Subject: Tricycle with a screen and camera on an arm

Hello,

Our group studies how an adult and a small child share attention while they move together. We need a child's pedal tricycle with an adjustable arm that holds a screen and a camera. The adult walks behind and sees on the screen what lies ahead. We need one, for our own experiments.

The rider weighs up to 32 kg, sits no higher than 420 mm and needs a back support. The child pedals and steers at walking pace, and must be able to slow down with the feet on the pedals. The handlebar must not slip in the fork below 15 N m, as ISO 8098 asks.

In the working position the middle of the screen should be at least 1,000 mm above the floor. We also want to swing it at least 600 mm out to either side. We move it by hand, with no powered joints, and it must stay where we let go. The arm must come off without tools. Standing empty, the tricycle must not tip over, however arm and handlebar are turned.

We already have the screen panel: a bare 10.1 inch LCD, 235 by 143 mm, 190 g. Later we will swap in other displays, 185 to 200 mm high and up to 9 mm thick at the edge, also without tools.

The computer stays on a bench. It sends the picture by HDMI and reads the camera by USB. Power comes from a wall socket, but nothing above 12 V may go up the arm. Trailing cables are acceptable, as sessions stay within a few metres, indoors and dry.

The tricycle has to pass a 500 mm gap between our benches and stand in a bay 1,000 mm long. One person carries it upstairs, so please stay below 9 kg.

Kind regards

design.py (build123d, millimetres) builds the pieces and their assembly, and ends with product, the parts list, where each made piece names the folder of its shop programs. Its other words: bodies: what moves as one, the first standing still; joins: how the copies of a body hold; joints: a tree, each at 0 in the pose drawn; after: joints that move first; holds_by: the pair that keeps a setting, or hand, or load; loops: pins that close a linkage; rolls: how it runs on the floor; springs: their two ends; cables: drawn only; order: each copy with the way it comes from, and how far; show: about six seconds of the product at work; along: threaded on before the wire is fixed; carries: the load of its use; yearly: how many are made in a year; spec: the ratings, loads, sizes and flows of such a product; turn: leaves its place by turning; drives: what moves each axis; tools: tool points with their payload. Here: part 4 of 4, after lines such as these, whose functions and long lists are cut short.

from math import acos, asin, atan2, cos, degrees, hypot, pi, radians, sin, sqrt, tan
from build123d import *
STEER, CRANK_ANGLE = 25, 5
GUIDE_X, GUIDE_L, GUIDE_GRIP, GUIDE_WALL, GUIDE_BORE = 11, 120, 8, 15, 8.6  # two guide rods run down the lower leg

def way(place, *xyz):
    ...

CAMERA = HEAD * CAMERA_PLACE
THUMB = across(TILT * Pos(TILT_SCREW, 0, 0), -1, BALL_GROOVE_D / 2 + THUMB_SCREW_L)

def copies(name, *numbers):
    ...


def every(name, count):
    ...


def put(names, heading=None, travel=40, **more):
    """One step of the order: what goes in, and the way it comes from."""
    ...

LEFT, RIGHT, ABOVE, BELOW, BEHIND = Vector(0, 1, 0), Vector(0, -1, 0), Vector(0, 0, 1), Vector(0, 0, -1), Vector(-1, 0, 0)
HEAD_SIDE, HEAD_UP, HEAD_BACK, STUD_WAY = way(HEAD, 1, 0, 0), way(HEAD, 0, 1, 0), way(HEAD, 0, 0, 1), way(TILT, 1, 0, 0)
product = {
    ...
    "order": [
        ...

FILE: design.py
        # display and holder
        {"group": "display", "steps": [
            put("Back plate-1"), put(every("Post screw", 4), -HEAD_BACK), put(every("Lower spacer", 4), HEAD_BACK),
            put("Panel frame-1", -HEAD_BACK), put("Panel bed-1", -HEAD_BACK), put("Panel-1", -HEAD_BACK), put("Bezel-1", -HEAD_BACK), put(every("Corner screw", 4), -HEAD_BACK), put(every("Corner spacer", 4), HEAD_BACK),
            {"group": "board", "steps": [put("Driver board-1"), put(["Lamp-1", "Video socket-1", "Power socket-1"], HEAD_BACK)]}, put("@board", HEAD_BACK),
            put(every("Upper spacer", 4), HEAD_BACK), put("Board cover-1", HEAD_BACK), put(every("Cover screw", 4), HEAD_BACK)]},
        {"group": "head", "steps": [
            put("Holder-1"), put(copies("Jaw pad", 1, 2), HEAD_UP, 10), put("Cup dowel-1", HEAD_BACK), put("Ball cup-1", HEAD_BACK), put("Cup screw-1", -HEAD_BACK),
            put("Ball stud-1", HEAD_BACK), put("Ball ring-1", path=[HEAD_BACK * 8.2, -STUD_WAY * 60]),
            {"group": "camera", "steps": [put("Camera cover-1"), put("Camera module-1", way(CAMERA, 0, 0, -1), 25)]}, put("@camera", -HEAD_SIDE), put(every("Camera screw", 2), -HEAD_SIDE),
            put("@display", HEAD_UP, 180),
            {"group": "jaw", "steps": [put("Jaw-1"), put(every("Jaw insert", 2), -HEAD_UP), put(copies("Jaw pad", 3, 4), -HEAD_UP, 10)]}, put("@jaw", HEAD_UP),
            put(every("Jaw spring", 2), path=[-HEAD_UP * GUIDE_L]), put(every("Guide rod", 2), -HEAD_UP, GUIDE_L + 30)]},
        put("@head", STUD_WAY), {"group": "thumb screw", "steps": [put("Thumb knob-1"), put("Thumb screw-1", way(THUMB, 0, 0, 1))]}, put("@thumb screw", way(THUMB, 0, 0, 1)),
        put(["Video plug-1", "Power plug-1"], -HEAD_SIDE), put(["Mains plug-1", "Video plug-2", "USB plug-1"], ABOVE),
    ],
    "show": [
        {"light": True, "seconds": 0.3},
        {"move": {"steering": -STEER}, "seconds": 0.7},
        {"move": {"front wheel": 200, "shoulder": 20, "tilt": 40}, "seconds": 1.3},
        {"move": {"tilt": 130, "elbow": 40, "swivel": 30, "holder swivel": 30}, "seconds": 1.5},
        {"move": {"swivel": -30, "holder swivel": 0, "front wheel": 0}, "seconds": 1.2},
        {"move": {"swivel": 0, "shoulder": 0, "elbow": 0, "tilt": 0, "steering": 0}, "seconds": 1.5},
    ],
    "spec": {"grams": 8600, "volts": 12, "watts": 5},
}
